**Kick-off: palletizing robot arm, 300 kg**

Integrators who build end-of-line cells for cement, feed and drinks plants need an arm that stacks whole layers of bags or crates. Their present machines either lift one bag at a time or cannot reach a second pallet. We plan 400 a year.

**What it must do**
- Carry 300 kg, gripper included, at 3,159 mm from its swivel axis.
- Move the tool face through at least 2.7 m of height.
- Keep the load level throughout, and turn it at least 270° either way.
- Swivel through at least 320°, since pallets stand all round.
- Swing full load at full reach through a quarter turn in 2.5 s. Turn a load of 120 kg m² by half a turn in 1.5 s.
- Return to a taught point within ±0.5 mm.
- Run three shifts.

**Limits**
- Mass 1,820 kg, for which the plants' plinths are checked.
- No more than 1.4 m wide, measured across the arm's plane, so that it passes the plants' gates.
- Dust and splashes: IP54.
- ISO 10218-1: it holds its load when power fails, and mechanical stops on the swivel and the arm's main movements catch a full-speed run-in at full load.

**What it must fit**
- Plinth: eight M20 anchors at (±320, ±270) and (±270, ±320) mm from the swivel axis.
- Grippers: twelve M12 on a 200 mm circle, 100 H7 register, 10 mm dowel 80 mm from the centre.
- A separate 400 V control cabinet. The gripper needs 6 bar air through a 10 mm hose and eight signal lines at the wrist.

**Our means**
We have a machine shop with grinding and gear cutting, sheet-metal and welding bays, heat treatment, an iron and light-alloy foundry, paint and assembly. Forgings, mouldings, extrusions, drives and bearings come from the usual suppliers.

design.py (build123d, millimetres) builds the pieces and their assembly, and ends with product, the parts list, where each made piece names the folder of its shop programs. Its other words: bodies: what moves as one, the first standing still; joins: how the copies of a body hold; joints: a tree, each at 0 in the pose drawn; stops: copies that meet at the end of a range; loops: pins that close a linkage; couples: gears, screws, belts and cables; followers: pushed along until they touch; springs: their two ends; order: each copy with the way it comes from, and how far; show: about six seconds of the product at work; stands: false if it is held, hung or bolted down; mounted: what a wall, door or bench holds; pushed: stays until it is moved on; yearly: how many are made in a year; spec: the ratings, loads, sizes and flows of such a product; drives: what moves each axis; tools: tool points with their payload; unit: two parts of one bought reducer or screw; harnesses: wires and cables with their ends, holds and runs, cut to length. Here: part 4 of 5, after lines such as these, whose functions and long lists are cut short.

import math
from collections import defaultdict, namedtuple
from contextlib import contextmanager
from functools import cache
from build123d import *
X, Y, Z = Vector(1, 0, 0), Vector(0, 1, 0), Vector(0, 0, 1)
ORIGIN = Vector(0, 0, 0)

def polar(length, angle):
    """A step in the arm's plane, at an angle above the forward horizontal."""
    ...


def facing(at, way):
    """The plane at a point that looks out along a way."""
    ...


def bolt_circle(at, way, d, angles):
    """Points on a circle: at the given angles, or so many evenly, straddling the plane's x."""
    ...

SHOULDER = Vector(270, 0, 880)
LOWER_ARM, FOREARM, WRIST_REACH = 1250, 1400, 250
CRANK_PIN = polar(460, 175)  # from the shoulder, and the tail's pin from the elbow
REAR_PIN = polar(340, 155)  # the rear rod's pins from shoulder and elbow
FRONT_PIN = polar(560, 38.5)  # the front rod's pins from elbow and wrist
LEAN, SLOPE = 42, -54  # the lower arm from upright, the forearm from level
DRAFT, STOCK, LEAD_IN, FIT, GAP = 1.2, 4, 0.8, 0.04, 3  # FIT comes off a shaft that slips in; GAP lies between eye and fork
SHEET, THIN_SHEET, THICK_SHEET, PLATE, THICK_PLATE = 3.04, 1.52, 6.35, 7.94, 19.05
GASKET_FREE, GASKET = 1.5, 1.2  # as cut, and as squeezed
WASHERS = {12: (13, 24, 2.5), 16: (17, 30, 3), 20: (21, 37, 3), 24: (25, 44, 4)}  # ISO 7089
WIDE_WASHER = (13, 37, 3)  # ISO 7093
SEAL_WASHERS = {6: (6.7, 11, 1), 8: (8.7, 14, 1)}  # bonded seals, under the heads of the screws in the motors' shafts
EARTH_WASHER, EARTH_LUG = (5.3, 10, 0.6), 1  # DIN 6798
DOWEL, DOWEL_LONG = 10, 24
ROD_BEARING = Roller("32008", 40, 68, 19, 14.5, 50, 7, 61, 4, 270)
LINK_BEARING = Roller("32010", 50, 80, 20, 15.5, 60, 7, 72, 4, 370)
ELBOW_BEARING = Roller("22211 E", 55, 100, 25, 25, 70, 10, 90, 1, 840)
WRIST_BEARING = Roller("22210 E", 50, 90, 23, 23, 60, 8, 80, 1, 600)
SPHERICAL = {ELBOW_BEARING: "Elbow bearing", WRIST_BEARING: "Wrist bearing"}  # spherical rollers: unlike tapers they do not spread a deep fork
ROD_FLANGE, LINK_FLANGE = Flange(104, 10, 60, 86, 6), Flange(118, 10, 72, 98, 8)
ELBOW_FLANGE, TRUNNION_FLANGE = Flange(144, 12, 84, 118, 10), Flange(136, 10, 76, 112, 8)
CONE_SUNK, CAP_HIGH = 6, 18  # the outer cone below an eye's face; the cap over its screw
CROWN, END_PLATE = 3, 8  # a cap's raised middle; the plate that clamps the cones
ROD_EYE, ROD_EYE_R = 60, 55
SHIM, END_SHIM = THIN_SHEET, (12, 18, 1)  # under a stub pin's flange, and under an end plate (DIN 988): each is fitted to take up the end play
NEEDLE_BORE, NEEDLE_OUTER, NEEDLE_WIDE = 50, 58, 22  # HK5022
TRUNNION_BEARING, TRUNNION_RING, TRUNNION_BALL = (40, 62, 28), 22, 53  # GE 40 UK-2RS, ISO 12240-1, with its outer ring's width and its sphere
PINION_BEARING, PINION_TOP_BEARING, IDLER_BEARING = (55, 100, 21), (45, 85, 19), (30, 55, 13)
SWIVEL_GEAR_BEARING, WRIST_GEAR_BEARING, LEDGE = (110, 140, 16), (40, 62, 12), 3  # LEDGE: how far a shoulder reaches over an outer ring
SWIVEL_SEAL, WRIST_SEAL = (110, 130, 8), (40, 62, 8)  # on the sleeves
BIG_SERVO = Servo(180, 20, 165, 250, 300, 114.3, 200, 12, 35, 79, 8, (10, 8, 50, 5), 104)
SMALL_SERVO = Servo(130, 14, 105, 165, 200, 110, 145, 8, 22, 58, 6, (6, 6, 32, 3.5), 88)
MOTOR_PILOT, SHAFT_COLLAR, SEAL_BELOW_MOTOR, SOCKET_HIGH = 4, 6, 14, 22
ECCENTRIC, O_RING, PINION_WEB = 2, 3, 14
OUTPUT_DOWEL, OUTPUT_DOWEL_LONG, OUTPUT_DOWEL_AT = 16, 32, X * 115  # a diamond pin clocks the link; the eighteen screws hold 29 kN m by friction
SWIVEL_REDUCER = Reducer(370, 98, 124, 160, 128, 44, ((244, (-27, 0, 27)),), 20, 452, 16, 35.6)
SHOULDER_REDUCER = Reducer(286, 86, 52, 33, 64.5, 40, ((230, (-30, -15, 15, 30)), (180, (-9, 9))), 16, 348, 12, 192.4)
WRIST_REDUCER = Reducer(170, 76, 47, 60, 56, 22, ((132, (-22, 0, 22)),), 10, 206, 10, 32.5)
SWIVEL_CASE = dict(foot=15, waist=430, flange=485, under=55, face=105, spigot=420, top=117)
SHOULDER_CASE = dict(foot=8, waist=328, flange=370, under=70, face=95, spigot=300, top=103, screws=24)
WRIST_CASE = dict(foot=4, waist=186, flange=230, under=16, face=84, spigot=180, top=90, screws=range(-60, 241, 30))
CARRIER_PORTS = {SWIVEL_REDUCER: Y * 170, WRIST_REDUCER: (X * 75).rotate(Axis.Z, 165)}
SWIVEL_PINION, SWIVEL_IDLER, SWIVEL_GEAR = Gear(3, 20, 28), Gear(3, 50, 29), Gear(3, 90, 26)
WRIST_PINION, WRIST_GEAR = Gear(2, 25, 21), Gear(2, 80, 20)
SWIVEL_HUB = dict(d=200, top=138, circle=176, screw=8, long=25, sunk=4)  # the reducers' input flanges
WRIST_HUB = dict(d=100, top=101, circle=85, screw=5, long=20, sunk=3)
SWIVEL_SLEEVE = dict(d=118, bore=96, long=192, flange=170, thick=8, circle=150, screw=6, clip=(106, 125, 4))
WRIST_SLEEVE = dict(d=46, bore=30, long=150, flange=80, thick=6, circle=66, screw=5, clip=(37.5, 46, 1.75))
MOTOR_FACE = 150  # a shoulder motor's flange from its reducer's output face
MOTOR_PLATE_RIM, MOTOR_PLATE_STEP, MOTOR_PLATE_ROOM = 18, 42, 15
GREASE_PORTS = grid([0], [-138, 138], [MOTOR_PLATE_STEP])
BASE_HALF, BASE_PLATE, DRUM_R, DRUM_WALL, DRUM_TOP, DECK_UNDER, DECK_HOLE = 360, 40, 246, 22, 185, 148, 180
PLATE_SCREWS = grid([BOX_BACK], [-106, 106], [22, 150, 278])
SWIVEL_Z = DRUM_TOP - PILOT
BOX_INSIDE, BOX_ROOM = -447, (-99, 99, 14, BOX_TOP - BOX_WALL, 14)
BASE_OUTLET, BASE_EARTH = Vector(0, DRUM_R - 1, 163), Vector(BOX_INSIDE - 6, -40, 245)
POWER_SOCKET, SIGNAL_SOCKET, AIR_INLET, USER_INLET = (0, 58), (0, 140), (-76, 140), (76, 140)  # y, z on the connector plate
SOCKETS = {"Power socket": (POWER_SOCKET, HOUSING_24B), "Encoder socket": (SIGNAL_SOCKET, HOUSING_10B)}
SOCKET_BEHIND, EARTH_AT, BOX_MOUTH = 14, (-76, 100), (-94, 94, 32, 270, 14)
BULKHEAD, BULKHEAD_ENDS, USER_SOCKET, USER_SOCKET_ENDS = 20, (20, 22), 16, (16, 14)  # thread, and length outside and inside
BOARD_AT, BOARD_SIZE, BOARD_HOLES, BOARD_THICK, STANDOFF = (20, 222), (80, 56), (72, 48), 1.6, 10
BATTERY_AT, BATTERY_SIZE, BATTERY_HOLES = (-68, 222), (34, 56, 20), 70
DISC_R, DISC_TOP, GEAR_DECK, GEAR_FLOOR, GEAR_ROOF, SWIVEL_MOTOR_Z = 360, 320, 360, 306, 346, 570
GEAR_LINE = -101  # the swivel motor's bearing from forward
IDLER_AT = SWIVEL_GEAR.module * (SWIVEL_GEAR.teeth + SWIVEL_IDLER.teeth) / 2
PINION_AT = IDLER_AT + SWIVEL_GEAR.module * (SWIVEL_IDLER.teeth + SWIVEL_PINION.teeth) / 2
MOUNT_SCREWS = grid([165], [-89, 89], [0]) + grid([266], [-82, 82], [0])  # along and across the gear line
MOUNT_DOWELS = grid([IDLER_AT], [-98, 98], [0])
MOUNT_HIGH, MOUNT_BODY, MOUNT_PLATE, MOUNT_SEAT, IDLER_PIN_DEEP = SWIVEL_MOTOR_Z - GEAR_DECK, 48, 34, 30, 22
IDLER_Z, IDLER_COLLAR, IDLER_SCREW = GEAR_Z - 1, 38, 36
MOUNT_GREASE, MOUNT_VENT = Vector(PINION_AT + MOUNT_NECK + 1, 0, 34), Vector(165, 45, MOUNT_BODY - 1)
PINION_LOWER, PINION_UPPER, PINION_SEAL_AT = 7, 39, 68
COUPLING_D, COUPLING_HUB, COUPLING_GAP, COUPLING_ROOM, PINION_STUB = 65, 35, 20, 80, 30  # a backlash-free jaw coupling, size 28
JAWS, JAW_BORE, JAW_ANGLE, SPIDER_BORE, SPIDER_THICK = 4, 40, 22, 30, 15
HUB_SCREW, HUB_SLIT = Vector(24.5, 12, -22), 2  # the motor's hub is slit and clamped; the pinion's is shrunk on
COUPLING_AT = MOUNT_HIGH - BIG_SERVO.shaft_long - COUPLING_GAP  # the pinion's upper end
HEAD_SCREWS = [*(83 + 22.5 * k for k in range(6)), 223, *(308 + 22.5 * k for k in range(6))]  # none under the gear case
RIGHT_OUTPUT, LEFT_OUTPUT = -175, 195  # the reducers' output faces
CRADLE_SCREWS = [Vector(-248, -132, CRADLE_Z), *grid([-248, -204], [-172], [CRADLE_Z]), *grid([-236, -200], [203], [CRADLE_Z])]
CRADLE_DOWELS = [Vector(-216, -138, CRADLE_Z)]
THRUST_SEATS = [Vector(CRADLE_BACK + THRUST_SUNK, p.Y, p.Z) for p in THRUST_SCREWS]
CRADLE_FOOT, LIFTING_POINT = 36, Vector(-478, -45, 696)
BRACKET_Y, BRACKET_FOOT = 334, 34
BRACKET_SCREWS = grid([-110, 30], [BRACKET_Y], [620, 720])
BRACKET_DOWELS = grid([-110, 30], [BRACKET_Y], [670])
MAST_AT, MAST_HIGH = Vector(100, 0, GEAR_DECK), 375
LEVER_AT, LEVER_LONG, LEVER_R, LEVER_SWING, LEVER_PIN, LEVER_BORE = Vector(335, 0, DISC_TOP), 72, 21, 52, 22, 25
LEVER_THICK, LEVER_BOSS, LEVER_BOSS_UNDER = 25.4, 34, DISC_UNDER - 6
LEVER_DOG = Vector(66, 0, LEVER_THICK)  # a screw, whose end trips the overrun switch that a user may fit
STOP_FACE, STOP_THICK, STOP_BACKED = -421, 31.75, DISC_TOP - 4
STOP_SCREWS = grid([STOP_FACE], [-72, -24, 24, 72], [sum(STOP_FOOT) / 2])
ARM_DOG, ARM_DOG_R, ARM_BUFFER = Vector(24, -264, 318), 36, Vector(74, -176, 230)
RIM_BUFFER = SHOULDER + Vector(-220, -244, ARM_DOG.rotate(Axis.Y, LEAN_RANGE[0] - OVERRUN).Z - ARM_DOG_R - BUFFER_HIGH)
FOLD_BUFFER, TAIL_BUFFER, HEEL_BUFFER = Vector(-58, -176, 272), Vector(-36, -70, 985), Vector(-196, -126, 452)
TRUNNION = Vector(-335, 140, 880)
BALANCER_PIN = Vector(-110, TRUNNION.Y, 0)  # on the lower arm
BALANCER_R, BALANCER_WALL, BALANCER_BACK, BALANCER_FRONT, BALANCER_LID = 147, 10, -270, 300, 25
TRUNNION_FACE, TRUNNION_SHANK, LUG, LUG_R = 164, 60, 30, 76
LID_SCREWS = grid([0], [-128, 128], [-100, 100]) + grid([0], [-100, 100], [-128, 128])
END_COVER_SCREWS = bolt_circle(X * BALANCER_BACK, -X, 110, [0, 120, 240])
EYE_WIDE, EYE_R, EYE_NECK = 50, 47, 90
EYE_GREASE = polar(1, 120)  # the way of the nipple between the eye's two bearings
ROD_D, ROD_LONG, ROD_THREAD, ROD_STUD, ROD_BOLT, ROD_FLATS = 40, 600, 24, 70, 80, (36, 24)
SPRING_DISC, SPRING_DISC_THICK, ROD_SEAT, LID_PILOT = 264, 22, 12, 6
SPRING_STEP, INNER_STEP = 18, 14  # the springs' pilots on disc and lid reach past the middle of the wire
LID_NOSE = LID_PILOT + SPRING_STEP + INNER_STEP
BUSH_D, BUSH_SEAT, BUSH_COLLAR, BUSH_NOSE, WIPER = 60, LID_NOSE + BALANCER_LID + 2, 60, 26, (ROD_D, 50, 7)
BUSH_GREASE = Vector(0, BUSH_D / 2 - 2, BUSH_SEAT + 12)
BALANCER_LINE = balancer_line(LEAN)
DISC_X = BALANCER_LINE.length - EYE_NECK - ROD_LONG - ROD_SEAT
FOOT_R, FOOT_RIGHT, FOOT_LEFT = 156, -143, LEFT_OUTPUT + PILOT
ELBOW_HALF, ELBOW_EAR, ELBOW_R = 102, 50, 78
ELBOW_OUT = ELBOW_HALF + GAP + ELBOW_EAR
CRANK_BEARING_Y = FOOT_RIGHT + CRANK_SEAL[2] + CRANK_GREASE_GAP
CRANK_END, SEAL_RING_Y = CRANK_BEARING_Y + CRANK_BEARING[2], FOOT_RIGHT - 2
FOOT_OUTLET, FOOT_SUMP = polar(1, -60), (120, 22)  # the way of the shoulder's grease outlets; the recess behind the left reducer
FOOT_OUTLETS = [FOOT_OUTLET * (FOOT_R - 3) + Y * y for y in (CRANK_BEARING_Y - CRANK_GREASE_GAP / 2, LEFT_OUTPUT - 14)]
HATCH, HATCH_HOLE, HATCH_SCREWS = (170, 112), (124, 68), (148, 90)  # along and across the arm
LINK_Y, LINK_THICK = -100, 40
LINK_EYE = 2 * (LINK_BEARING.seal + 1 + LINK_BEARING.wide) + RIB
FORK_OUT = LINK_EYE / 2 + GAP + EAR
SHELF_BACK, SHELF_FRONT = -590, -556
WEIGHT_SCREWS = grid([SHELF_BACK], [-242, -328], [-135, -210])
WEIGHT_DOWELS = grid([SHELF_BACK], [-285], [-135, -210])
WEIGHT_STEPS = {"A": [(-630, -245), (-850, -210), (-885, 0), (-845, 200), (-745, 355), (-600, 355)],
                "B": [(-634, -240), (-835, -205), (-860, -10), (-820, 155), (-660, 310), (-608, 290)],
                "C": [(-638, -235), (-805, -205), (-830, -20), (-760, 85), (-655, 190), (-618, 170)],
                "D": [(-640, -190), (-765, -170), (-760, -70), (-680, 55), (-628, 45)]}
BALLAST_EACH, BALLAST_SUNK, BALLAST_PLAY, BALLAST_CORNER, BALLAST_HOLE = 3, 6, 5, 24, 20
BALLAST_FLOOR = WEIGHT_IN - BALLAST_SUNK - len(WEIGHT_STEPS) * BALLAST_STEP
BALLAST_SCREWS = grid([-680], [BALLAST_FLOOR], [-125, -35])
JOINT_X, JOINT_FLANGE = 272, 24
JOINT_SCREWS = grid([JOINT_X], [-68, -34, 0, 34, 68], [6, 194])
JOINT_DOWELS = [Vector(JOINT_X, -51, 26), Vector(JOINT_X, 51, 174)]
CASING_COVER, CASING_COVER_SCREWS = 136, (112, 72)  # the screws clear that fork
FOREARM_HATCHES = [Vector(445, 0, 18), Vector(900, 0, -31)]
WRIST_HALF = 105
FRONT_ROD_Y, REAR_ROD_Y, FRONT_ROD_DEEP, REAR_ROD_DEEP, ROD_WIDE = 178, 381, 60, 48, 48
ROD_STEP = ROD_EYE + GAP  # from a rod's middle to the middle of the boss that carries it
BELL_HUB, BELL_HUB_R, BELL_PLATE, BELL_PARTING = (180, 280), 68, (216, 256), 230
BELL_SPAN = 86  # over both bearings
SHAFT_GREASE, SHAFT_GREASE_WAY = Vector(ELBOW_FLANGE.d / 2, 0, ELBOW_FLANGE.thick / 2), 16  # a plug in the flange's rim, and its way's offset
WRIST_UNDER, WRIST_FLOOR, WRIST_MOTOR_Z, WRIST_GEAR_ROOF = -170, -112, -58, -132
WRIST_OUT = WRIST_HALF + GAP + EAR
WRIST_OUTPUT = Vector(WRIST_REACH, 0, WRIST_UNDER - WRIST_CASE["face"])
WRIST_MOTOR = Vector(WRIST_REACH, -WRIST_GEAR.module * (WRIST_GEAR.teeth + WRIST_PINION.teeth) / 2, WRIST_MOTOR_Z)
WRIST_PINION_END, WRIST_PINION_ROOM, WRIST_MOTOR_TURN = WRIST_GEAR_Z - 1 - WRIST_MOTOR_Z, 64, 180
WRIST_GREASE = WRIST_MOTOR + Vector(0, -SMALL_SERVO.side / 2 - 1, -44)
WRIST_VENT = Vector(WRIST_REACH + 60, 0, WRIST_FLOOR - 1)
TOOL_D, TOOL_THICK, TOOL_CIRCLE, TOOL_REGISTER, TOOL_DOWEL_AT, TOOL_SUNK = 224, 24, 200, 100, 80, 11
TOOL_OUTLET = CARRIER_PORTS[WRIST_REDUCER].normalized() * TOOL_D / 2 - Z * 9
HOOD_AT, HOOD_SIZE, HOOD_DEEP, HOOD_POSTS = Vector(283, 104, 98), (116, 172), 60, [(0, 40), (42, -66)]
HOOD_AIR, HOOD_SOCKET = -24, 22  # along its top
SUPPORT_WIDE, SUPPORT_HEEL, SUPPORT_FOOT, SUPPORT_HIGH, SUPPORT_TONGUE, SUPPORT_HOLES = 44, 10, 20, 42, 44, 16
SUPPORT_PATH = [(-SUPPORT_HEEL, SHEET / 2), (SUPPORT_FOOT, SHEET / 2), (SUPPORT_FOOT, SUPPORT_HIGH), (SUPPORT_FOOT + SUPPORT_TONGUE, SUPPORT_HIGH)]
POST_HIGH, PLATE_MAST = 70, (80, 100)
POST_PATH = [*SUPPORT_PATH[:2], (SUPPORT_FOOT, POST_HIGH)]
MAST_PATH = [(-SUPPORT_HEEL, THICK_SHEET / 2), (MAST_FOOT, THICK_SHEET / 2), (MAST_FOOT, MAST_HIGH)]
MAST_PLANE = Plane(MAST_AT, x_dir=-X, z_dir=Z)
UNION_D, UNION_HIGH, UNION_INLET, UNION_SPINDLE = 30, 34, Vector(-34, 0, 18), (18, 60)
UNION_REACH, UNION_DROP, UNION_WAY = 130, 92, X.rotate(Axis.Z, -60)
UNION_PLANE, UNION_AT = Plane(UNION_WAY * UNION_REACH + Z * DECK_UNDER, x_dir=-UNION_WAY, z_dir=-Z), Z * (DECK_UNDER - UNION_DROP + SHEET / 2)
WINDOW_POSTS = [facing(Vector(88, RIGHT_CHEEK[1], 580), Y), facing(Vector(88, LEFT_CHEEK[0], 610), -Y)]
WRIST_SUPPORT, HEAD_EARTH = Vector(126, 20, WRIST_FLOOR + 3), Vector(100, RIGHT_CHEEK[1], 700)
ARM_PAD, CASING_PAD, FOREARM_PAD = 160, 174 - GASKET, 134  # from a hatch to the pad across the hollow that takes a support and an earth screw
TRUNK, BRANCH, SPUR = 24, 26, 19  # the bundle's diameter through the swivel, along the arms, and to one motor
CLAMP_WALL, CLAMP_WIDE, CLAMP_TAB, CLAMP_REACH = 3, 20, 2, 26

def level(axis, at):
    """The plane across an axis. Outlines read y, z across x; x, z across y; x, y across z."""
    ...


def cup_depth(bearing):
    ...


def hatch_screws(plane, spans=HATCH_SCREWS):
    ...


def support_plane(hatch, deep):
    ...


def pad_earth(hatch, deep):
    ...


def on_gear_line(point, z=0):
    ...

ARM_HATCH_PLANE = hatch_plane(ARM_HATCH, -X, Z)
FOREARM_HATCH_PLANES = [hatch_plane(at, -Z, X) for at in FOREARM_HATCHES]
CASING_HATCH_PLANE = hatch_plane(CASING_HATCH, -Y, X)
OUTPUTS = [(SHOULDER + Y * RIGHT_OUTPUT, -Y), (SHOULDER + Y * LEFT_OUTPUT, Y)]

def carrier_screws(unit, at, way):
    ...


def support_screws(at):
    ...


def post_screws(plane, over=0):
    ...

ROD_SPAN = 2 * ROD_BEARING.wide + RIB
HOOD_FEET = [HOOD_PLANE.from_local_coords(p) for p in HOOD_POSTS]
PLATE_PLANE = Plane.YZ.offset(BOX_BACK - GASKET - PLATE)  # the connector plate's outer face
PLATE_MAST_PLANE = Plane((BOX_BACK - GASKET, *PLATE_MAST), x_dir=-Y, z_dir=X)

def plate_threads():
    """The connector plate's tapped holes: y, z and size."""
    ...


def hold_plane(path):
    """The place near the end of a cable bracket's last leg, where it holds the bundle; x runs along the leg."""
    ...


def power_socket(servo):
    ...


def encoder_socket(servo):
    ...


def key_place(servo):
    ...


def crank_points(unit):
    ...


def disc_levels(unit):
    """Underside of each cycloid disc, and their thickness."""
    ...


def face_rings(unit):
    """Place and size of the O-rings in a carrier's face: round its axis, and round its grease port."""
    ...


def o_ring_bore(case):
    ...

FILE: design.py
# ================================================================ the links in their pose
ELBOW = SHOULDER + polar(LOWER_ARM, 90 - LEAN)
WRIST = ELBOW + polar(FOREARM, SLOPE)
CRANK_STEP = CRANK_PIN.rotate(Axis.Y, -SLOPE)
BALANCER_FRAME = Pos(TRUNNION) * Rot(0, -math.degrees(math.atan2(BALANCER_LINE.Z, BALANCER_LINE.X)), 0)
FRAMES = {
    **dict.fromkeys(["base", "head", "stop lever", "swivel input", "swivel idler", "swivel rotor", "lower arm rotor", "crank rotor"], Location()),
    "lower arm": Pos(SHOULDER) * Rot(0, LEAN, 0),
    "crank": Pos(SHOULDER) * Rot(0, -SLOPE, 0),
    "link": Pos(SHOULDER + CRANK_STEP) * Rot(0, LEAN, 0),
    "forearm": Pos(ELBOW) * Rot(0, -SLOPE, 0),
    "rear rod": Pos(SHOULDER + REAR_PIN + Y * REAR_ROD_Y) * Rot(0, LEAN - 90, 0),
    "bell crank": Pos(ELBOW),
    "front rod": Pos(ELBOW + FRONT_PIN + Y * FRONT_ROD_Y) * Rot(0, -SLOPE, 0),
    **dict.fromkeys(["wrist", "flange", "wrist input", "wrist rotor"], Pos(WRIST)),
    **dict.fromkeys(["balancer", "balancer rod"], BALANCER_FRAME),
}
PLACES, BODIES, JOINS, SCREWS, EARTHS = defaultdict(list), {body: [] for body in FRAMES}, [], {}, {}


def world(body, point):
    return (FRAMES[body] * Pos(point)).position


def heading(body, way):
    return world(body, way) - world(body, ORIGIN)


def copy(piece, body, place=Location(), join=None, how="press"):
    """Places a copy in a body's frame and gives its name."""
    PLACES[piece].append(FRAMES[body] * place)
    name = f"{piece}-{len(PLACES[piece])}"
    BODIES[body].append(name)
    if join:
        JOINS.append([name, join, how])
    return name


def beside(body, other, place):
    """A place in another body's frame, as seen from this one."""
    return FRAMES[body].inverse() * FRAMES[other] * place


def on(at, way=Z):
    return facing(at, way).location


def put(names, body="base", way=None, travel=60):
    step = {"put": [names] if isinstance(names, str) else names}
    if isinstance(travel, list):
        return {**step, "path": [heading(body, move) for move in travel]}
    return step if way is None else {**step, "from": heading(body, way), "travel": travel}


def fit(piece, body, at, way=Z, travel=60, **join):
    """One copy that stands on a face and comes straight on to it."""
    return put(copy(piece, body, on(at, way), **join), body, way, travel)


def group(name, steps, body, way, travel):
    return [{"group": name, "steps": steps}, put("@" + name, body, way, travel)]


def screws(body, points, way, size, long, spare=2):
    piece = f"Screw M{size}x{long}"
    SCREWS[piece] = (size, long)
    return put([copy(piece, body, on(p, way)) for p in points], body, way, long + spare)


def washered_screws(body, points, way, size, long, sealed=False, spare=2):
    piece, sizes = (f"Seal washer M{size}", SEAL_WASHERS) if sealed else (f"Washer M{size}", WASHERS)
    under = put([copy(piece, body, on(p, way)) for p in points], body, way, 8 + spare)
    return [under, screws(body, [p + way * sizes[size][2] for p in points], way, size, long, spare)]


def earth_screw(name, body, at, way, leaves):
    """A toothed washer that bites into the metal, and the screw for the lug of a protective conductor."""
    steps = [fit("Earth washer", body, at, way, 10), screws(body, [at + way * (EARTH_WASHER[2] + EARTH_LUG)], way, 5, 10)]
    EARTHS[f"{name} earth"] = {"on": steps[1]["put"][0], "by": "ring M5", "at": world(body, at + way * EARTH_WASHER[2]),
                               "out": heading(body, leaves), "row": heading(body, way)}
    return steps


def cable_mast(body, plane, side):
    """A mast, with the clamp that grips the trunk to one side of it."""
    face = Plane(plane.location * hold_plane(MAST_PATH).location * Pos(0, 0, THICK_SHEET / 2) * Rot(0, 0, 90 - 90 * side))
    at, way = face.origin, face.z_dir
    bench = [put(copy("Cable mast", body, plane.location)), put(copy("Cable clamp", body, face.location), body, way, 20),
             screws(body, [at + way * CLAMP_TAB], way, 6, 20), fit("Nut M6", body, at - way * THICK_SHEET, -way, 20)]
    return [*group(f"{body} mast", bench, body, plane.z_dir, 20), screws(body, post_screws(plane, THICK_SHEET), plane.z_dir, 6, 14)]


def padded_support(name, body, hatch, deep):
    """A cable support and an earth screw go in through a hatch."""
    plane, way = support_plane(hatch, deep), hatch.z_dir
    way_in = [way * 4, plane.x_dir * -(SUPPORT_FOOT + SUPPORT_TONGUE - SUPPORT_HEEL) / 2, way * deep]
    return [put(copy("Cable support", body, plane.location), body, travel=way_in), screws(body, post_screws(plane, SHEET), way, 6, 12),
            *earth_screw(name, body, pad_earth(hatch, deep), way, plane.y_dir)]


def dowels(body, points, way, into):
    """The first is round; a second is a diamond pin, with its lands across the line between them."""
    first, *others = (p - way * DOWEL_LONG / 2 for p in points)
    diamonds = [copy("Diamond pin", body, Plane(p, x_dir=p - first, z_dir=way).location, into) for p in others]
    return put([copy("Dowel", body, on(first, way), into), *diamonds], body, way, DOWEL_LONG)


def flange_screws(body, at, way, flange):
    return screws(body, bolt_circle(at + way * flange.thick, way, flange.circle, 4), way, flange.screw, {6: 20, 8: 25, 10: 30}[flange.screw], spare=30)


def roller_bearing(bearing, housing, body, pin_body, back, way, sealed=True):
    """Both rings and the seal go into a housing from one side."""
    place, kind = on(back, way), SPHERICAL.get(bearing)
    outer, inner = (f"{kind} outer", f"{kind} inner") if kind else (f"Cup {bearing.name}", f"Cone {bearing.name}")
    steps = [put([copy(outer, body, place, housing), copy(inner, pin_body, beside(pin_body, body, place))], body, way)]
    if sealed:
        steps.append(fit(f"Seal {bearing.shank}x{bearing.outer}", body, back + way * cup_depth(bearing), way, 20, join=housing))
    return steps


def bearing_pair(bearing, housing, body, pin_body, middle, half, capped=False):
    """The two bearings of an eye in a fork."""
    steps, back = [], half - cup_depth(bearing)
    for way in (-Y, Y):
        if capped:
            steps.append(fit(f"Bore cap {bearing.shoulder}", body, middle + way * (back - bearing.cage - 1), way, join=housing))
        steps += roller_bearing(bearing, housing, body, pin_body, middle + way * back, way)
    return steps


def overhung_pair(bearing, housing, body, pin_body, mouth, way, span):
    near = roller_bearing(bearing, housing, body, pin_body, mouth - way * cup_depth(bearing), way)
    return near + roller_bearing(bearing, housing, body, pin_body, mouth - way * (bearing.seal + 1 + span - bearing.wide), -way, sealed=False)


def flanged_pin(piece, body, at, way, flange, plug=True, travel=115):
    steps = [fit(piece, body, at, way, travel), flange_screws(body, at, way, flange)]
    return steps + [fit("Grease plug", body, at + way * (flange.thick + CROWN), way, 10)] if plug else steps


def shimmed_pin(piece, shim, body, face, way, flange, **more):
    return [fit(shim, body, face, way, 10), *flanged_pin(piece, body, face + way * SHIM, way, flange, **more)]


def fork_pins(right, left, body, middle, out, **more):
    return [step for piece, way in ((right, -Y), (left, Y)) for step in shimmed_pin(piece, "Link shim", body, middle + way * out, way, LINK_FLANGE, **more)]


def eye_end(kind, body, pin_body, face, way, sunk, flange):
    """The shim and end plate that set a pair of cones, and the cap over them."""
    at = beside(pin_body, body, Pos(face - way * sunk)).position
    return [fit("End shim", pin_body, at - way * END_SHIM[2], way, 20),
            fit(f"{kind} end plate", pin_body, at, way, 20), screws(pin_body, [at + way * END_PLATE], way, 10, 25),
            fit(f"{kind} cap", body, face, way, 25), flange_screws(body, face, way, flange),
            fit("Grease plug", body, face + way * (CAP_HIGH + CROWN), way, 10)]


def reducer(kind, unit, case, case_body, carrier_body, place, inner):
    """A reducer as it is bought, with the O-rings on its spigot and in its face; inner is the carrier's place."""
    names = [copy(f"{kind} reducer case", case_body, place), copy(f"{kind} reducer carrier", carrier_body, inner)]
    names += [copy(f"{kind} reducer disc", carrier_body, inner * Pos(side * ECCENTRIC, 0, low)) for low, side in zip(disc_levels(unit)[0], (1, -1))]
    names += [copy(f"{kind} reducer crankshaft", carrier_body, inner * Pos(p)) for p in crank_points(unit)]
    way = Plane(place).z_dir
    outer = copy(f"O-ring {o_ring_bore(case)}", case_body, place * Pos(0, 0, (case["face"] + case["top"]) / 2))
    face = [copy(f"O-ring {bore}", carrier_body, inner * Pos(at + Z * 0.4 * cord)) for at, (bore, cord) in face_rings(unit)]
    return [put(names), put(outer, case_body, way), put(face, case_body, -way, 10)]


def hollow_reducer(kind, unit, case, case_body, carrier_body, at, tube, flange, gear, bearing, turn):
    """A hollow reducer with its cable sleeve and centre gear. The bearing is pressed into the gear by its outer ring, and then
    on to the sleeve by its inner ring, through the gear's bore: no force passes the balls."""
    body, low = f"{kind.lower()} input", at + Z * (flange["top"] - flange["sunk"])
    steps = reducer(kind, unit, case, case_body, carrier_body, Pos(at), Pos(at))
    steps[0]["put"].append(copy(f"{kind} reducer input", body, Pos(at) * Rot(0, 0, turn)))
    heads = [p.rotate(Axis.Z, turn) + low for p in bolt_circle(Z * (gear.wide - flange["screw"] - 1), Z, flange["circle"], 6)]
    shoulder = at + Z * flange["top"]
    wheel = copy(f"{kind} centre gear", body, Pos(low) * Rot(0, 0, turn))
    rings = [copy(f"{kind} gear bearing outer", body, Pos(shoulder), wheel), copy(f"{kind} gear bearing inner", carrier_body, Pos(shoulder), f"{kind} sleeve-1")]
    return steps + [
        put(copy(f"{kind} sleeve", carrier_body, Pos(at)), carrier_body, -Z, tube["long"] + 5),
        screws(carrier_body, bolt_circle(at - Z * tube["thick"], -Z, tube["circle"], 4), -Z, tube["screw"], 20),
        *group(f"{kind.lower()} centre gear", [put(wheel), put(rings, body, -Z)], body, Z, 80),
        fit(f"{kind} circlip", carrier_body, shoulder + Z * (bearing[2] + 0.05), join=f"{kind} sleeve-1", how="snap"),
        screws(body, heads, Z, flange["screw"], flange["long"]),
    ]


def motor(axis, size, servo, body, at, way, turn, gear, gear_turn, end, travel=150):
    """On the bench a motor gets its keyed gear, with a screw whose head lies "end" from the flange, or else half a coupling."""
    case, shaft, rotor = on(at, way) * Rot(0, 0, turn), on(at, way) * Rot(0, 0, gear_turn), f"{axis} rotor"
    names = [copy(f"{size} motor {part}", body, case) for part in ("stator", "brake", "encoder")] + [copy(f"{size} motor rotor", rotor, shaft)]
    bench = [put(names)]
    if gear:
        bench += [put(copy(f"{size} key", rotor, shaft * key_place(servo), names[-1]), rotor, Plane(shaft).x_dir, 12),
                  put(copy(gear, rotor, shaft), rotor, -way, servo.shaft_long),
                  *washered_screws(rotor, [at - way * end], -way, servo.end_screw, round(end - servo.shaft_long + 18, -1), sealed=True, spare=30)]
    else:
        half = Plane(shaft * on(Z * -end, -Z))
        bench += [put(copy("Motor coupling hub", rotor, half.location, names[-1], "clamp"), rotor, -way),
                  screws(rotor, [half.from_local_coords(HUB_SCREW)], half.y_dir, 8, 30, spare=20)]
    heads = [(case * Pos(p)).position for p in bolt_circle(Z * servo.flange, Z, servo.circle, 4)]
    return [*group(f"{axis} motor", bench, body, way, travel), screws(body, heads, way, servo.screw, {12: 40, 8: 30}[servo.screw], spare=servo.long)]


def swivel_steps():
    """Base, axis 1 and the turning head."""
    mount, idler = Pos(0, 0, GEAR_DECK) * Rot(0, 0, GEAR_LINE), on_gear_line(X * IDLER_AT, IDLER_Z)
    motor_at, keeper = on_gear_line(X * PINION_AT, SWIVEL_MOTOR_Z), Vector(LEVER_AT.X, 0, LEVER_BOSS_UNDER)
    steps = [put(copy("Base", "base")), fit("Outlet plug", "base", BASE_OUTLET - Y, Y, 20), *earth_screw("base", "base", BASE_EARTH, -X, -Z)]
    steps += group("swivel reducer", hollow_reducer("Swivel", SWIVEL_REDUCER, SWIVEL_CASE, "head", "base", Z * SWIVEL_Z, SWIVEL_SLEEVE,
                                                    SWIVEL_HUB, SWIVEL_GEAR, SWIVEL_GEAR_BEARING, GEAR_LINE), "base", Z, 100)
    union = [put(copy("Union bracket", "base", UNION_PLANE.location)),
             put([copy("Air union body", "base", Pos(UNION_AT)), copy("Air union spindle", "head", Pos(UNION_AT))], "base", Z),
             screws("base", [UNION_AT - Z * SHEET], -Z, 6, 12)]
    steps += [
        screws("base", carrier_screws(SWIVEL_REDUCER, Z * DECK_UNDER, Z), -Z, SWIVEL_REDUCER.screw, 60),
        *group("air union", union, "base", -Z, 160),
        screws("base", post_screws(UNION_PLANE, SHEET), -Z, 6, 12, spare=UNION_DROP),
        put(copy("Turning head", "head"), "head", Z, 120),
        screws("head", bolt_circle(Z * (DISC_TOP - 2), Z, SWIVEL_REDUCER.ring, HEAD_SCREWS), Z, SWIVEL_REDUCER.ring_screw, 60),
        fit("Seal 110x130", "head", Z * GEAR_DECK, join="Turning head-1"),
        fit("Stop lever", "stop lever", LEVER_AT, travel=40),
        fit("Lever pin", "head", LEVER_AT, travel=[Z * 70, X * 150], join="Turning head-1"),
        screws("stop lever", [LEVER_AT + LEVER_DOG], Z, 6, 45),
        fit("Nut M6", "stop lever", LEVER_AT + X * LEVER_DOG.X, -Z, 25),
        fit("Wide washer", "head", keeper, -Z, 10),
        screws("head", [keeper - Z * WIDE_WASHER[2]], -Z, 12, 20),
        put(copy("Stop block", "base", level("x", STOP_FACE).location), "base", Z, 220),
        *washered_screws("base", [Vector(BOX_INSIDE, p.Y, p.Z) for p in STOP_SCREWS], -X, 20, 60, spare=100),
        fit("Buffer", "head", RIM_BUFFER, Z, 20),
        *earth_screw("head", "head", HEAD_EARTH, Y, -Z),
        *cable_mast("head", MAST_PLANE, -1),
        dowels("head", [on_gear_line(p, GEAR_DECK) for p in MOUNT_DOWELS], Z, "Turning head-1"),
    ]
    for plane in WINDOW_POSTS:
        steps += [fit("Cable post", "head", plane.origin, plane.z_dir), screws("head", post_screws(plane, SHEET), plane.z_dir, 6, 12, spare=POST_HIGH)]
    wheel = [put(copy("Idler gear", "swivel idler", Pos(idler) * Rot(0, 0, GEAR_LINE + 180 / SWIVEL_IDLER.teeth)))]
    for low, way in ((0, -Z), (SWIVEL_IDLER.wide - IDLER_BEARING[2], Z)):
        place = Pos(idler + Z * low)
        wheel.append(put([copy("Idler bearing outer", "swivel idler", place, "Idler gear-1"), copy("Idler bearing inner", "head", place)], "head", way))
    wheel.insert(-1, fit("Idler middle ring", "head", idler + Z * IDLER_BEARING[2]))
    wheel += [put(copy("Idler pin", "head", Pos(idler)), "head", -Z, 80), fit("Idler spacer", "head", idler + Z * SWIVEL_IDLER.wide)]
    shaft = mount * Pos(X * PINION_AT)
    lower, upper = ([copy(f"{kind} bearing outer", "head", shaft * Pos(Z * z)), copy(f"{kind} bearing inner", "swivel rotor", shaft * Pos(Z * z), "Swivel pinion-1")]
                    for kind, z in (("Pinion", PINION_LOWER), ("Pinion top", PINION_UPPER)))
    clip = copy("Circlip", "swivel rotor", shaft * Pos(Z * (PINION_LOWER + PINION_BEARING[2] + 0.1)), "Swivel pinion-1", "snap")
    spindle = [put(copy("Swivel pinion", "swivel rotor", shaft)), *(put(names, "head", Z, 120) for names in (lower, clip, upper))]
    spider = shaft * Pos(Z * (COUPLING_AT + (COUPLING_GAP - SPIDER_THICK) / 2))
    bench = [
        put(copy("Swivel motor mount", "head", mount)),
        put(copy("Seal 40x68", "head", shaft * Pos(Z * PINION_SEAL_AT), "Swivel motor mount-1"), "head", -Z, 80),
        *group("swivel pinion", spindle, "head", -Z, 150),
        put(copy("Mount circlip", "head", shaft * on(Z * PINION_LOWER, -Z), "Swivel motor mount-1", "snap"), "head", -Z),
        put(copy("Pinion coupling hub", "swivel rotor", shaft * Pos(Z * COUPLING_AT), "Swivel pinion-1"), "head", Z, 150),
        put(copy("Coupling spider", "swivel rotor", spider, "Pinion coupling hub-1"), "head", Z, 150),
        *group("idler", wheel, "head", -Z, 40),
        screws("head", [on_gear_line(X * IDLER_AT, GEAR_DECK + IDLER_SCREW)], Z, 10, 30),
        fit("Grease nipple", "head", on_gear_line(MOUNT_GREASE, GEAR_DECK), on_gear_line(X), 20),
        fit("Grease plug", "head", on_gear_line(MOUNT_VENT, GEAR_DECK)),
    ]
    steps += group("swivel mount", bench, "head", Z, 80)
    steps.append(screws("head", [on_gear_line(p, GEAR_DECK + MOUNT_SEAT) for p in MOUNT_SCREWS], Z, 12, 50, spare=200))
    JOINS.append(["Motor coupling hub-1", "Coupling spider-1", "press"])
    way_in = [Z * (BIG_SERVO.shaft_long + COUPLING_GAP), Y * -300]  # under the cheek's rim
    return steps + motor("swivel", "Large", BIG_SERVO, "head", motor_at, Z, GEAR_LINE + 90, None, GEAR_LINE, BIG_SERVO.shaft_long, way_in)


def output_dowel(link, at, way):
    """It is pressed in on the bench, where an anvil reaches the hub's back."""
    return fit("Output dowel", link, at - SHOULDER + OUTPUT_DOWEL_AT - way * OUTPUT_DOWEL_LONG / 2, way, join=f"{link.capitalize()}-1")


def shoulder_drive(link, at, way, turn):
    unit, face, output = SHOULDER_REDUCER, at + way * SHOULDER_CASE["face"], at - SHOULDER
    return [
        *group(f"{link} reducer", reducer("Shoulder", unit, SHOULDER_CASE, "head", link, on(at, way), on(output, way)), "head", way, 160),
        screws(link, carrier_screws(unit, output + way * unit.long, way), way, unit.screw, 110),
        plate := fit("Motor plate", "head", face, way),
        screws("head", bolt_circle(face + way * MOTOR_PLATE_RIM, way, unit.ring, SHOULDER_CASE["screws"]), way, unit.ring_screw, 60),
        fit("Seal 50x72", "head", at + way * (MOTOR_FACE - SEAL_BELOW_MOTOR), way, join=plate["put"][0]),
        *(fit(piece, "head", facing(face, way).from_local_coords(port.rotate(Axis.Z, turn)), way, 20)
          for piece, port in zip(("Grease plug", "Grease nipple"), GREASE_PORTS)),
        *motor(link, "Large", BIG_SERVO, "head", at + way * MOTOR_FACE, way, turn, "Shoulder input gear", 0, MOTOR_FACE, MOTOR_FACE + 20),
    ]

def shoulder_steps():
    """Lower arm and crank are joined and hoisted between the cheeks; axes 2 and 3 go in from outside. The left reducer sets the axis.
    The right one floats in its seat, hung from the hoist, while the crank is swung to and fro; only then is its ring of screws tightened."""
    eye_at = X * BALANCER_LINE.length
    eye = [put(copy("Balancer eye", "balancer rod", Pos(eye_at)))]
    eye += [fit("Needle bearing", "balancer rod", eye_at + way * (EYE_WIDE / 2 - NEEDLE_WIDE), way, 30, join="Balancer eye-1") for way in (-Y, Y)]
    eye.append(fit("Grease nipple", "balancer rod", eye_at + EYE_GREASE * EYE_R, EYE_GREASE, 20))
    eye.append(put(copy("Rod stud", "balancer rod", on(eye_at - X * (EYE_NECK - ROD_STUD / 2), X)), "balancer rod", -X, 40))
    ring = on(Y * CRANK_BEARING_Y, Y)
    crank = [put(copy("Crank", "crank")), output_dowel("crank", *OUTPUTS[0]), fit("Crank seal ring", "crank", Y * SEAL_RING_Y, Y, join="Crank-1"),
             put(copy("Crank bearing inner", "crank", ring, "Crank-1"), "crank", Y)]
    bench = [
        put(copy("Lower arm", "lower arm")),
        output_dowel("lower arm", *OUTPUTS[1]),
        *group("balancer eye", eye, "balancer rod", -X, 150),
        fit("Balancer pin", "lower arm", Vector(BALANCER_PIN.X, LEFT_OUTPUT - 0.2, 0), Y, 130, join="Lower arm-1"),
        *(fit("Buffer", "lower arm", at, way, 20) for at, way in ((ARM_BUFFER, X), (FOLD_BUFFER, -X), (TAIL_BUFFER, -X))),
        *(fit("Outlet plug", "lower arm", at - FOOT_OUTLET * 2, FOOT_OUTLET, 20) for at in FOOT_OUTLETS),
        *padded_support("arm", "lower arm", ARM_HATCH_PLANE, ARM_PAD),
        put(copy("Crank bearing outer", "lower arm", ring, "Lower arm-1"), "lower arm", -Y),
        put(copy("Bore circlip", "lower arm", Plane(ring.position, x_dir=FOOT_OUTLET, z_dir=-Y).location, "Lower arm-1", "snap"), "lower arm", -Y),
        fit("Seal 150x180", "lower arm", Y * FOOT_RIGHT, -Y, 20, join="Lower arm-1"),
        *group("crank", crank, "crank", -Y, 250),
    ]
    right, left = shoulder_drive("crank", *OUTPUTS[0], 0), shoulder_drive("lower arm", *OUTPUTS[1], 180)
    return group("arm and crank", bench, "head", Z, 600) + left + right


def arm_steps():
    """Elbow, forearm, bell crank, drive link and counterweight."""
    casing = [put(copy("Elbow casing", "forearm")), *padded_support("casing", "forearm", CASING_HATCH_PLANE, CASING_PAD),
              *bearing_pair(ELBOW_BEARING, "Elbow casing-1", "forearm", "lower arm", ORIGIN, ELBOW_HALF, capped=True)]
    bell = [put(copy("Bell crank", "bell crank")), *overhung_pair(LINK_BEARING, "Bell crank-1", "bell crank", "lower arm", Y * BELL_HUB[0], -Y, BELL_SPAN)]
    left = Z * LOWER_ARM + Y * ELBOW_OUT
    steps = group("elbow casing", casing, "lower arm", Z, 400)
    steps += shimmed_pin("Elbow pin", "Elbow shim", "lower arm", Z * LOWER_ARM - Y * ELBOW_OUT, -Y, ELBOW_FLANGE)
    steps += flanged_pin("Bell crank shaft", "lower arm", left, Y, ELBOW_FLANGE, plug=False)
    steps.append(fit("Grease plug", "lower arm", facing(left, Y).from_local_coords(SHAFT_GREASE), X, 10))
    steps += group("bell crank", bell, "bell crank", Y, 110)
    steps += eye_end("Bell", "bell crank", "lower arm", Y * BELL_HUB[1], Y, CONE_SUNK, LINK_FLANGE)
    forearm = [put(copy("Forearm", "forearm")), *padded_support("forearm", "forearm", FOREARM_HATCH_PLANES[1], FOREARM_PAD),
               *bearing_pair(WRIST_BEARING, "Forearm-1", "forearm", "wrist", X * FOREARM, WRIST_HALF, capped=True)]
    steps += [dowels("forearm", JOINT_DOWELS, X, "Elbow casing-1"), *group("forearm", forearm, "forearm", X, 40),
              *washered_screws("forearm", [p + X * JOINT_FLANGE for p in JOINT_SCREWS], X, 12, 45)]
    link, ends = [put(copy("Drive link", "link"))], {"crank": 0, "forearm": LOWER_ARM}
    for body, z in ends.items():
        link += bearing_pair(LINK_BEARING, "Drive link-1", "link", body, Vector(0, LINK_Y, z), LINK_EYE / 2)
    steps += group("drive link", link, "crank", polar(1, 160), 300)
    for body in ends:
        steps += fork_pins("Link pin", "Link bush", body, CRANK_PIN + Y * LINK_Y, FORK_OUT, travel=2 * FORK_OUT + 10)
    stack = [f"Ballast plate {name}" for name in reversed(WEIGHT_STEPS) for _ in range(BALLAST_EACH)]
    weight = [put(copy("Counterweight", "crank")),
              *(put(copy(piece, "crank", level("y", BALLAST_FLOOR + k * THICK_PLATE).location), "crank", Y, 260) for k, piece in enumerate(stack, 1)),
              *washered_screws("crank", [p + Y * len(stack) * THICK_PLATE for p in BALLAST_SCREWS], Y, 16, 260)]
    steps += [dowels("crank", WEIGHT_DOWELS, -X, "Crank-1"), *group("counterweight", weight, "crank", -X, 100),
              screws("crank", [p + X * (SHELF_FRONT - SHELF_BACK) for p in WEIGHT_SCREWS], X, 20, 70)]
    return steps


HOOD_TOP = HOOD_AT + Vector(0, -HOOD_DEEP / 2, (HOOD_SIZE[1] + THIN_SHEET) / 2)


def wrist_steps():
    """Axis 4 is built on the bench and pinned to the forearm."""
    unit, port, lid = WRIST_REDUCER, CARRIER_PORTS[WRIST_REDUCER].normalized(), [p - Y * (HOOD_DEEP + THIN_SHEET) for p in HOOD_FEET]
    box = [
        put(copy("Junction box", "wrist", on(HOOD_AT - Y * HOOD_DEEP, -Y))),
        fit("Air fitting", "wrist", HOOD_TOP + X * HOOD_AIR, travel=30),
        fit("Air fitting nut", "wrist", HOOD_TOP + Vector(HOOD_AIR, 0, -THIN_SHEET), -Z, HOOD_SIZE[1]),
        fit("User socket", "wrist", HOOD_TOP + X * HOOD_SOCKET, travel=30),
        fit("User socket nut", "wrist", HOOD_TOP + Vector(HOOD_SOCKET, 0, -THIN_SHEET), -Z, HOOD_SIZE[1]),
    ]
    bench = [
        put(copy("Wrist housing", "wrist")),
        put(copy("Seal 40x62", "wrist", Pos(WRIST_REACH, 0, WRIST_GEAR_ROOF + WRIST_SEAL[2] + 2), "Wrist housing-1"), "wrist", -Z),
        *group("wrist reducer", hollow_reducer("Wrist", unit, WRIST_CASE, "wrist", "flange", WRIST_OUTPUT, WRIST_SLEEVE, WRIST_HUB,
                                               WRIST_GEAR, WRIST_GEAR_BEARING, 0), "wrist", -Z, 80),
        screws("wrist", bolt_circle(WRIST_OUTPUT + Z * WRIST_CASE["under"], Z, unit.ring, WRIST_CASE["screws"]), -Z, unit.ring_screw, 90),
        put(copy("Tool flange", "flange", Pos(WRIST_OUTPUT)), "wrist", -Z, 30),
        screws("flange", carrier_screws(unit, WRIST_OUTPUT - Z * (TOOL_THICK - TOOL_SUNK), Z), -Z, unit.screw, 30),
        fit("Outlet plug", "flange", WRIST_OUTPUT + TOOL_OUTLET - port, port, 20),
        fit("Cable support", "wrist", WRIST_SUPPORT),
        screws("wrist", support_screws(WRIST_SUPPORT + Z * SHEET), Z, 6, 12),
        put([copy("Box post", "wrist", on(p, -Y)) for p in HOOD_FEET], "wrist", -Y, 20),
        *group("junction box", box, "wrist", -Y, 70),
        screws("wrist", lid, -Y, 6, 12),
        fit("Grease nipple", "wrist", WRIST_GREASE, -Y, 20),
        fit("Grease plug", "wrist", WRIST_VENT, Z, 20),
        fit("Seal 58x72", "wrist", WRIST_MOTOR - Z * SEAL_BELOW_MOTOR, join="Wrist housing-1"),
        *motor("wrist", "Small", SMALL_SERVO, "wrist", WRIST_MOTOR, Z, WRIST_MOTOR_TURN, "Wrist pinion", -90, SMALL_SERVO.shaft_long + PINION_WEB),
    ]
    return group("wrist", bench, "forearm", X, 200) + fork_pins("Wrist pin", "Wrist pin", "wrist", ORIGIN, WRIST_OUT)


def rod_steps():
    """Each levelling rod is held between its two bosses while the pins go in."""
    steps = [dowels("head", BRACKET_DOWELS, Y, "Turning head-1"), put(copy("Rod bracket", "head"), "head", Y, 30),
             screws("head", [p + Y * BRACKET_FOOT for p in BRACKET_SCREWS], Y, 16, 60)]
    for piece, long, carriers in (("Rear rod", LOWER_ARM, ("head", "bell crank")), ("Front rod", FOREARM, ("bell crank", "wrist"))):
        body, pins = piece.lower(), []
        bench = [put(copy(piece, body))]
        for at, way, carrier in zip((ORIGIN, X * long), (Y, -Y), carriers):
            bench += overhung_pair(ROD_BEARING, f"{piece}-1", body, carrier, at + way * ROD_EYE / 2, way, ROD_SPAN)
            face = beside(carrier, body, Pos(at + way * (ROD_STEP + ROD_EYE / 2))).position
            pins += flanged_pin("Rod pin", carrier, face, way, ROD_FLANGE, plug=False)
            pins += eye_end("Rod", body, carrier, at - way * ROD_EYE / 2, -way, CONE_SUNK, ROD_FLANGE)
        steps += group(body, bench, body, Z, 150) + pins
    return steps


def balancer_steps():
    """A press shuts the lid on the springs, and the disc then rests on the housing's back. The rod is screwed on to the eye's stud
    by its flats, and the housing goes over it. With the lower arm upright, the bolt draws the disc 18 mm up to the rod."""
    rod_end = X * (BALANCER_LINE.length - EYE_NECK)
    steps = [dowels("head", CRADLE_DOWELS, Z, "Turning head-1"), put(copy("Balancer cradle", "head"), "head", Z, 20),
             screws("head", [p + Z * CRADLE_FOOT for p in CRADLE_SCREWS], Z, 16, 60, spare=70),
             *washered_screws("head", THRUST_SEATS, -X, 16, 70)]
    steps += [fit("Buffer", "head", HEEL_BUFFER, Z, 20), put(copy("Balancer rod", "balancer rod", on(rod_end, X)), "balancer", -X, 40)]
    bush = facing(X * (BALANCER_FRONT - LID_NOSE), X)
    lid = [put(copy("Balancer lid", "balancer", Pos(X * BALANCER_FRONT))),
           put(copy("Guide bush", "balancer", bush.location, "Balancer lid-1"), "balancer", -X, 100),
           fit("Rod wiper", "balancer", bush.origin + X * (BUSH_SEAT + BUSH_NOSE), X, 20, join="Guide bush-1"),
           fit("Grease nipple", "balancer", bush.from_local_coords(BUSH_GREASE), Z, 20)]
    balls = [(on(way * (TRUNNION_FACE - TRUNNION_RING / 2), way), way) for way in (-Y, Y)]
    bench = [
        put(copy("Balancer housing", "balancer")),
        *(put([copy("Trunnion bearing outer", "balancer", ball, "Balancer housing-1"), copy("Trunnion bearing inner", "head", beside("head", "balancer", ball))],
              "balancer", way, 30) for ball, way in balls),
        fit("Spring disc", "balancer rod", X * DISC_X, X, 600),
        fit("Outer spring", "balancer", X * DISC_X, X, 600),
        fit("Inner spring", "balancer", X * (DISC_X + SPRING_STEP), X, 600),
        *group("balancer lid", lid, "balancer", X, 220),
        screws("balancer", [p + X * (BALANCER_FRONT + BALANCER_LID) for p in LID_SCREWS], X, 12, 45),
    ]
    steps += group("balancer", bench, "balancer", -X, 600)
    for way in (-Y, Y):
        steps += flanged_pin("Trunnion pin", "head", TRUNNION + way * (TRUNNION_FACE + GAP + LUG), way, TRUNNION_FLANGE, plug=False)
    back = X * (DISC_X - SPRING_DISC_THICK)
    return steps + [fit("Washer M24", "balancer rod", back, -X, 120), fit("Disc bolt", "balancer rod", back - X * WASHERS[ROD_THREAD][2], -X, 200),
                    fit("Balancer cover", "balancer", X * BALANCER_BACK, -X, 20), screws("balancer", [p - X * SHEET for p in END_COVER_SCREWS], -X, 6, 10),
                    fit("Cover plug", "balancer", X * (BALANCER_BACK - SHEET), -X, 20, join="Balancer cover-1", how="snap")]


def on_plate(y, z, inward=0):
    return PLATE_PLANE.from_local_coords((y, z, inward))


def sealed_cover(kind, body, plane, spans, travel):
    """A hatch's cover on its gasket."""
    way = plane.z_dir
    return [put(copy(f"{kind} gasket", body, plane.offset((GASKET - GASKET_FREE) / 2).location), body, way, travel),
            put(copy(f"{kind} cover", body, plane.offset(GASKET).location), body, way, travel),
            screws(body, [p + way * (GASKET + SHEET) for p in hatch_screws(plane, spans)], way, 6, 14)]


def cover_steps():
    """The hatches' covers, and the connector plate with its board and battery."""
    steps = []
    for body, plane in [("lower arm", ARM_HATCH_PLANE), *(("forearm", plane) for plane in FOREARM_HATCH_PLANES)]:
        steps += sealed_cover("Arm", body, plane, HATCH_SCREWS, 20)
    holes_at = plate_threads()
    bench = [
        put(copy("Connector plate", "base", PLATE_PLANE.location)),
        *(fit(piece, "base", on_plate(*at), -X, 30) for piece, (at, _) in SOCKETS.items()),
        screws("base", [on_plate(y, z, -4) for y, z, _ in holes_at["sockets"]], -X, 4, 10),
        fit("Air fitting", "base", on_plate(*AIR_INLET), -X, 30),
        fit("Air fitting nut", "base", on_plate(*AIR_INLET, PLATE), X, 25),
        fit("User socket", "base", on_plate(*USER_INLET), -X, 30),
        fit("User socket nut", "base", on_plate(*USER_INLET, PLATE), X, 20),
        put([copy("Board post", "base", on(on_plate(y, z, PLATE), X)) for y, z, _ in holes_at["board"]], "base", X, 10),
        fit("Battery board", "base", on_plate(*BOARD_AT, PLATE + STANDOFF), X, 20),
        screws("base", [on_plate(y, z, PLATE + STANDOFF + BOARD_THICK) for y, z, _ in holes_at["board"]], X, 3, 6),
        fit("Battery pack", "base", on_plate(*BATTERY_AT, PLATE), X, 20),
        screws("base", [on_plate(y, z, PLATE + 2) for y, z, _ in holes_at["battery"]], X, 4, 8),
        *earth_screw("plate", "base", on_plate(*EARTH_AT, PLATE), X, Y),
        *cable_mast("base", PLATE_MAST_PLANE, -1),
    ]
    return steps + [
        put(copy("Connector gasket", "base", PLATE_PLANE.offset(PLATE - (GASKET_FREE - GASKET) / 2).location), "base", -X, 20),
        *group("connector plate", bench, "base", -X, MAST_HIGH + 20),
        screws("base", [on_plate(p.Y, p.Z) for p in PLATE_SCREWS], -X, 6, 20),
        *sealed_cover("Casing", "forearm", CASING_HATCH_PLANE, CASING_COVER_SCREWS, 2),
    ]


ORDER = swivel_steps() + shoulder_steps() + arm_steps() + wrist_steps() + rod_steps() + balancer_steps() + cover_steps()


# ================================================================ wiring
# Rails, most from the controller through the two sockets on the base:
#   400 V three-phase from four servo amplifiers: 15 A (38 A peak) to each large motor, 5 A (14 A) to the wrist motor, each with its earth;
#   24 V from four brake outputs: 1 A to each large brake, 0.5 A to the wrist brake; the stop circuit drops amplifiers and brakes together;
#   5 V and a data pair from four encoder inputs, 0.15 A each, in screened twisted pairs;
#   3.6 V from the battery pack through the battery board, and on through a third pair of those cables, to each encoder's turn counter;
#   24 V user signals in a screened cable and 6 bar air, straight through to the junction box on the wrist.
# Every conductor is insulated for 600 V. The screens are clamped in the plugs' metal shells. A protective conductor bonds the plate,
# the base, the head and each arm. Through the swivel the wires lie loose in a soft sleeve, so that each twists on its own: 0.6 m of it
# stand along the axis, which makes 300 degrees a metre on nothing thicker than 4.8. The hose passes the rotary union and is not twisted.
MOTORS = {  # sizes, copy, wire, motor amps, brake amps
    "S": (BIG_SERVO, "Large motor {}-1", "4 mm2", 15, 1),
    "L": (BIG_SERVO, "Large motor {}-3", "4 mm2", 15, 1),
    "U": (BIG_SERVO, "Large motor {}-2", "4 mm2", 15, 1),
    "T": (SMALL_SERVO, "Small motor {}-1", "1.5 mm2", 5, 0.5),
}
WIRE, EARTH_WIRE = "{} PTFE flex 600 V", "4 mm2 green-yellow PTFE flex 600 V"
M23_PINS = (1, 2, 6, 3, 4, 5)  # U, V, W, earth and the brake's pair in the M23 power insert, 5 + PE: its leading earth contact is the third
BRAKE_MODULE = 17  # the power socket's first contact for thin wire; before it, each motor has a module of four
# The forearm's harness plugs in behind the first hatch: the plug, and its y and z
FOREARM_PLUGS = {"motor joint": ("M23 6", -20, 80), "encoder joint": ("M17 6", -20, 118), "user joint": ("M12 8", 20, 122), "air joint": ("fitting", 20, 92)}


def on_copy(name, at, **ways):
    """A point and directions of a copy, in the product's frame."""
    piece, number = name.rsplit("-", 1)
    plane = Plane(PLACES[piece][int(number) - 1])
    return {"at": plane.from_local_coords(at), **{key: plane.from_local_coords(way) - plane.origin for key, way in ways.items()}}


def plug(name, by, at, **ways):
    return {"on": name, "by": by, **on_copy(name, at, **ways)}


def tie(name, path, bundle):
    plane = hold_plane(path)
    return {"tie": name, **on_copy(name, plane.origin + plane.z_dir * (SHEET + bundle) / 2, along=plane.x_dir)}


def clamp(name):
    return {"by": name, **on_copy(name, Vector(0, CLAMP_REACH, TRUNK / 2 + CLAMP_WALL), along=X)}


def forearm_plugs(way, other):
    return {name: {"body": "forearm", "by": by, "at": world("forearm", Vector(FOREARM_HATCHES[0].X, y, z)), "out": heading("forearm", way), "mates": f"{other}.{name}"}
            for name, (by, y, z) in FOREARM_PLUGS.items()}


def motor_ends(axis):
    servo, name = MOTORS[axis][:2]
    return {f"{axis} motor": plug(name.format("stator"), "M23 6", power_socket(servo), out=-Y, exit=X if axis == "S" else -Z),
            f"{axis} encoder": plug(name.format("encoder"), "M17 6", encoder_socket(servo), out=-Y, exit=X if axis in "SLT" else -X)}


def motor_wires(axis, start, end, pins=M23_PINS):
    """Phases, earth and brake pair, from those pins to an M23 plug."""
    size, amps, brake = MOTORS[axis][2:]
    leads = [(f"{axis}_U", f"{size} red", amps), (f"{axis}_V", f"{size} white", amps), (f"{axis}_W", f"{size} black", amps), ("PE", f"{size} green-yellow", 0),
             (f"{axis}_BRAKE", "0.5 mm2 brown", brake), (f"{axis}_BRAKE_0V", "0.5 mm2 blue", brake)]
    return [[net, f"{start}.{a}", f"{end}.{b}", WIRE.format(wire), load] for (net, wire, load), a, b in zip(leads, pins, M23_PINS)]


def encoder_cable(axis, start, end, first=0):
    cores = [(f"{axis}_5V", "red", 0.15), (f"{axis}_0V", "black", 0.15), (f"{axis}_DATA+", "blue", 0.01), (f"{axis}_DATA-", "white", 0.01),
             (f"{axis}_BAT", "orange", 0.001), ("GND", "grey", 0.001)]
    return {"kind": "3x2x0.25 screened robot cable 600 V", "d": 4.8, "from": start, "to": end,
            "cores": [[net, str(first + pin), str(pin), colour, load] for pin, (net, colour, load) in enumerate(cores, 1)]}


def hose(start, end):
    return {"kind": "PU hose", "d": 10, "from": start, "to": end}


def user_cable(start, end):
    colours = ["white", "brown", "green", "yellow", "grey", "pink", "blue", "red"]
    return {"kind": "4x2x0.14 screened robot cable 600 V", "d": 4.8, "from": start, "to": end,
            "cores": [[f"USER{k}", str(k), str(k), colour, 0.5] for k, colour in enumerate(colours, 1)]}


def covered_runs(covered):
    return [{"via": via, "cover": cover} for cover, ways in covered.items() for via in ways]


def arm_harness():
    ends = {
        "power": {**plug("Power socket-1", "heavy-duty 25", Z * -SOCKET_BEHIND, out=-Z), "on": "Connector plate-1", "drawn": "Power socket-1", "amps": 40},
        "signal": {**plug("Encoder socket-1", "heavy-duty 43", Z * -SOCKET_BEHIND, out=-Z), "on": "Connector plate-1", "drawn": "Encoder socket-1", "amps": 10},
        "backup": {"board": "Battery board-1", "ref": "J1"},
        "air in": plug("Air fitting-2", "fitting", Z * -BULKHEAD_ENDS[1], out=-Z),
        "union in": plug("Air union body-1", "fitting", UNION_INLET, out=-X),
        "union out": plug("Air union spindle-1", "fitting", Z * UNION_SPINDLE[1], out=Z),
        "user in": {**plug("User socket-2", "M12 8", Z * -USER_SOCKET_ENDS[1], out=-Z), "on": "Connector plate-1", "drawn": "User socket-2"},
        **{name: end for name, end in EARTHS.items() if name != "forearm earth"},
        **motor_ends("S"), **motor_ends("L"), **motor_ends("U"), **forearm_plugs(-X, "Forearm"),
    }
    bonded = ["plate earth.1", "power.25", *(f"{name} earth.1" for name in ("base", "head", "arm", "casing"))]  # the socket's frame has two earth screws
    wires = [["PE", a, b, EARTH_WIRE] for a, b in zip(bonded, bonded[1:])]
    cables = [hose("air in", "union in"), hose("union out", "air joint"), user_cable("user in", "user joint")]
    for k, axis in enumerate(MOTORS):
        power, signal = ("motor joint", "encoder joint") if axis == "T" else (f"{axis} motor", f"{axis} encoder")
        wires += motor_wires(axis, "power", power, [*range(4 * k + 1, 4 * k + 5), BRAKE_MODULE + 2 * k, BRAKE_MODULE + 2 * k + 1])
        wires += [[f"{axis}_BAT", f"backup.{2 * k + 1}", f"signal.{6 * k + 5}", WIRE.format("AWG24 orange"), 0.001],  # crimped in with the cable's core
                  ["GND", f"backup.{2 * k + 2}", f"signal.{6 * k + 6}", WIRE.format("AWG24 grey"), 0.001]]
        cables.append(encoder_cable(axis, "signal", signal, 6 * k))
    holds = {
        "tunnel": clamp("Cable clamp-2"),
        "mast": clamp("Cable clamp-1"),
        "right": tie("Cable post-1", POST_PATH, BRANCH),
        "left": tie("Cable post-2", POST_PATH, SPUR),
        "S fork": {"at": Vector(70, -430, 805), "along": Vector(-1, 0, 1)},
        "U fork": {"at": Vector(215, -410, 690), "along": Vector(5, -7, 4)},
        "L fork": {"at": Vector(215, 430, 690), "along": Vector(5, 7, 4)},
        "arm": tie("Cable support-1", SUPPORT_PATH, BRANCH),
        "elbow": tie("Cable support-2", SUPPORT_PATH, BRANCH),
    }
    runs = covered_runs({
        "grey sleeve": [["tunnel", 790, Vector(-70, 26, 85), Vector(-15, 22, 170), Vector(-10, 20, 330), "mast"]],
        "conduit 20": [
            ["mast", 975, Vector(110, -25, 825), SHOULDER - Y * 20, world("lower arm", Vector(20, -10, 300)), "arm",
             875, world("lower arm", Vector(30, 0, 1000)), world("forearm", Vector(20, 10, 40)), "elbow"],
            ["mast", 505, Vector(80, -75, 785), Vector(125, -125, 660), "right"],
        ],
        "conduit 14": [
            ["mast", 425, Vector(70, 20, 780), Vector(105, 100, 650), "left", 250, Vector(135, 335, 610), "L fork"],
            ["right", 355, Vector(125, -320, 600), "S fork"],
            ["right", 255, Vector(135, -320, 600), "U fork"],
            *([f"{axis} fork", long, f"{axis} motor"] for axis, long in zip("SLU", (160, 152, 152))),
        ],
        "sleeve": [
            ["power", 365, "tunnel"],
            ["signal", 380, Vector(-440, 10, 104), "tunnel"],
            ["backup", 110, "signal"],
            ["elbow", 195, "motor joint"],
            *([f"{axis} fork", long, f"{axis} encoder"] for axis, long in zip("SLU", (155, 255, 255))),
        ],
    })
    runs += [["air in", 395, Vector(-435, -52, 102), "tunnel"], ["tunnel", 138, "union in"], ["union out", 591, "mast"],
             ["user in", 405, Vector(-452, 58, 104), Vector(-385, 46, 62), "tunnel"],
             ["elbow", 205, "encoder joint"], ["elbow", 215, "user joint"], ["elbow", 250, "air joint"],
             ["power", 175, "plate earth"], ["base earth", 445, Vector(-484, -50, 170), Vector(-440, -30, 106), "tunnel"],
             ["head earth", 140, "right"], ["casing earth", 130, "elbow"],
             ["arm earth", 140, world("lower arm", pad_earth(ARM_HATCH_PLANE, ARM_PAD - 55) + ARM_HATCH_PLANE.y_dir * 25), "arm"]]
    return {"name": "Arm", "after": "Balancer cover-1", "ends": ends, "holds": holds, "runs": runs, "wires": wires, "cables": cables}


def forearm_harness():
    ends = {
        "air out": plug("Air fitting-1", "fitting", Z * -BULKHEAD_ENDS[1], out=-Z),
        "user out": {**plug("User socket-1", "M12 8", Z * -USER_SOCKET_ENDS[1], out=-Z), "on": "Junction box-1", "drawn": "User socket-1"},
        "forearm earth": EARTHS["forearm earth"], **motor_ends("T"), **forearm_plugs(X, "Arm"),
    }
    holds = {"nose": tie("Cable support-3", SUPPORT_PATH, BRANCH), "wrist": tie("Cable support-4", SUPPORT_PATH, BRANCH)}
    runs = covered_runs({
        "conduit 20": [["nose", 715, world("forearm", Vector(1250, 0, 15)), world("wrist", Vector(20, 10, -20)), "wrist"]],
        "conduit 10": [["wrist", 170, "T motor"]],
        "sleeve": [["motor joint", 460, "nose"], ["wrist", 230, "T encoder"]],
    })
    runs += [["encoder joint", 480, "nose"], ["user joint", 490, "nose"], ["air joint", 525, "nose"], ["forearm earth", 130, "nose"],
             ["wrist", 280, "air out"], ["wrist", 310, "user out"]]
    wires = [*motor_wires("T", "motor joint", "T motor"), ["PE", f"motor joint.{M23_PINS[3]}", "forearm earth.1", WIRE.format("1.5 mm2 green-yellow")]]
    return {"name": "Forearm", "after": "Balancer cover-1", "ends": ends, "holds": holds, "runs": runs, "wires": wires,
            "cables": [hose("air joint", "air out"), user_cable("user joint", "user out"), encoder_cable("T", "encoder joint", "T encoder")]}
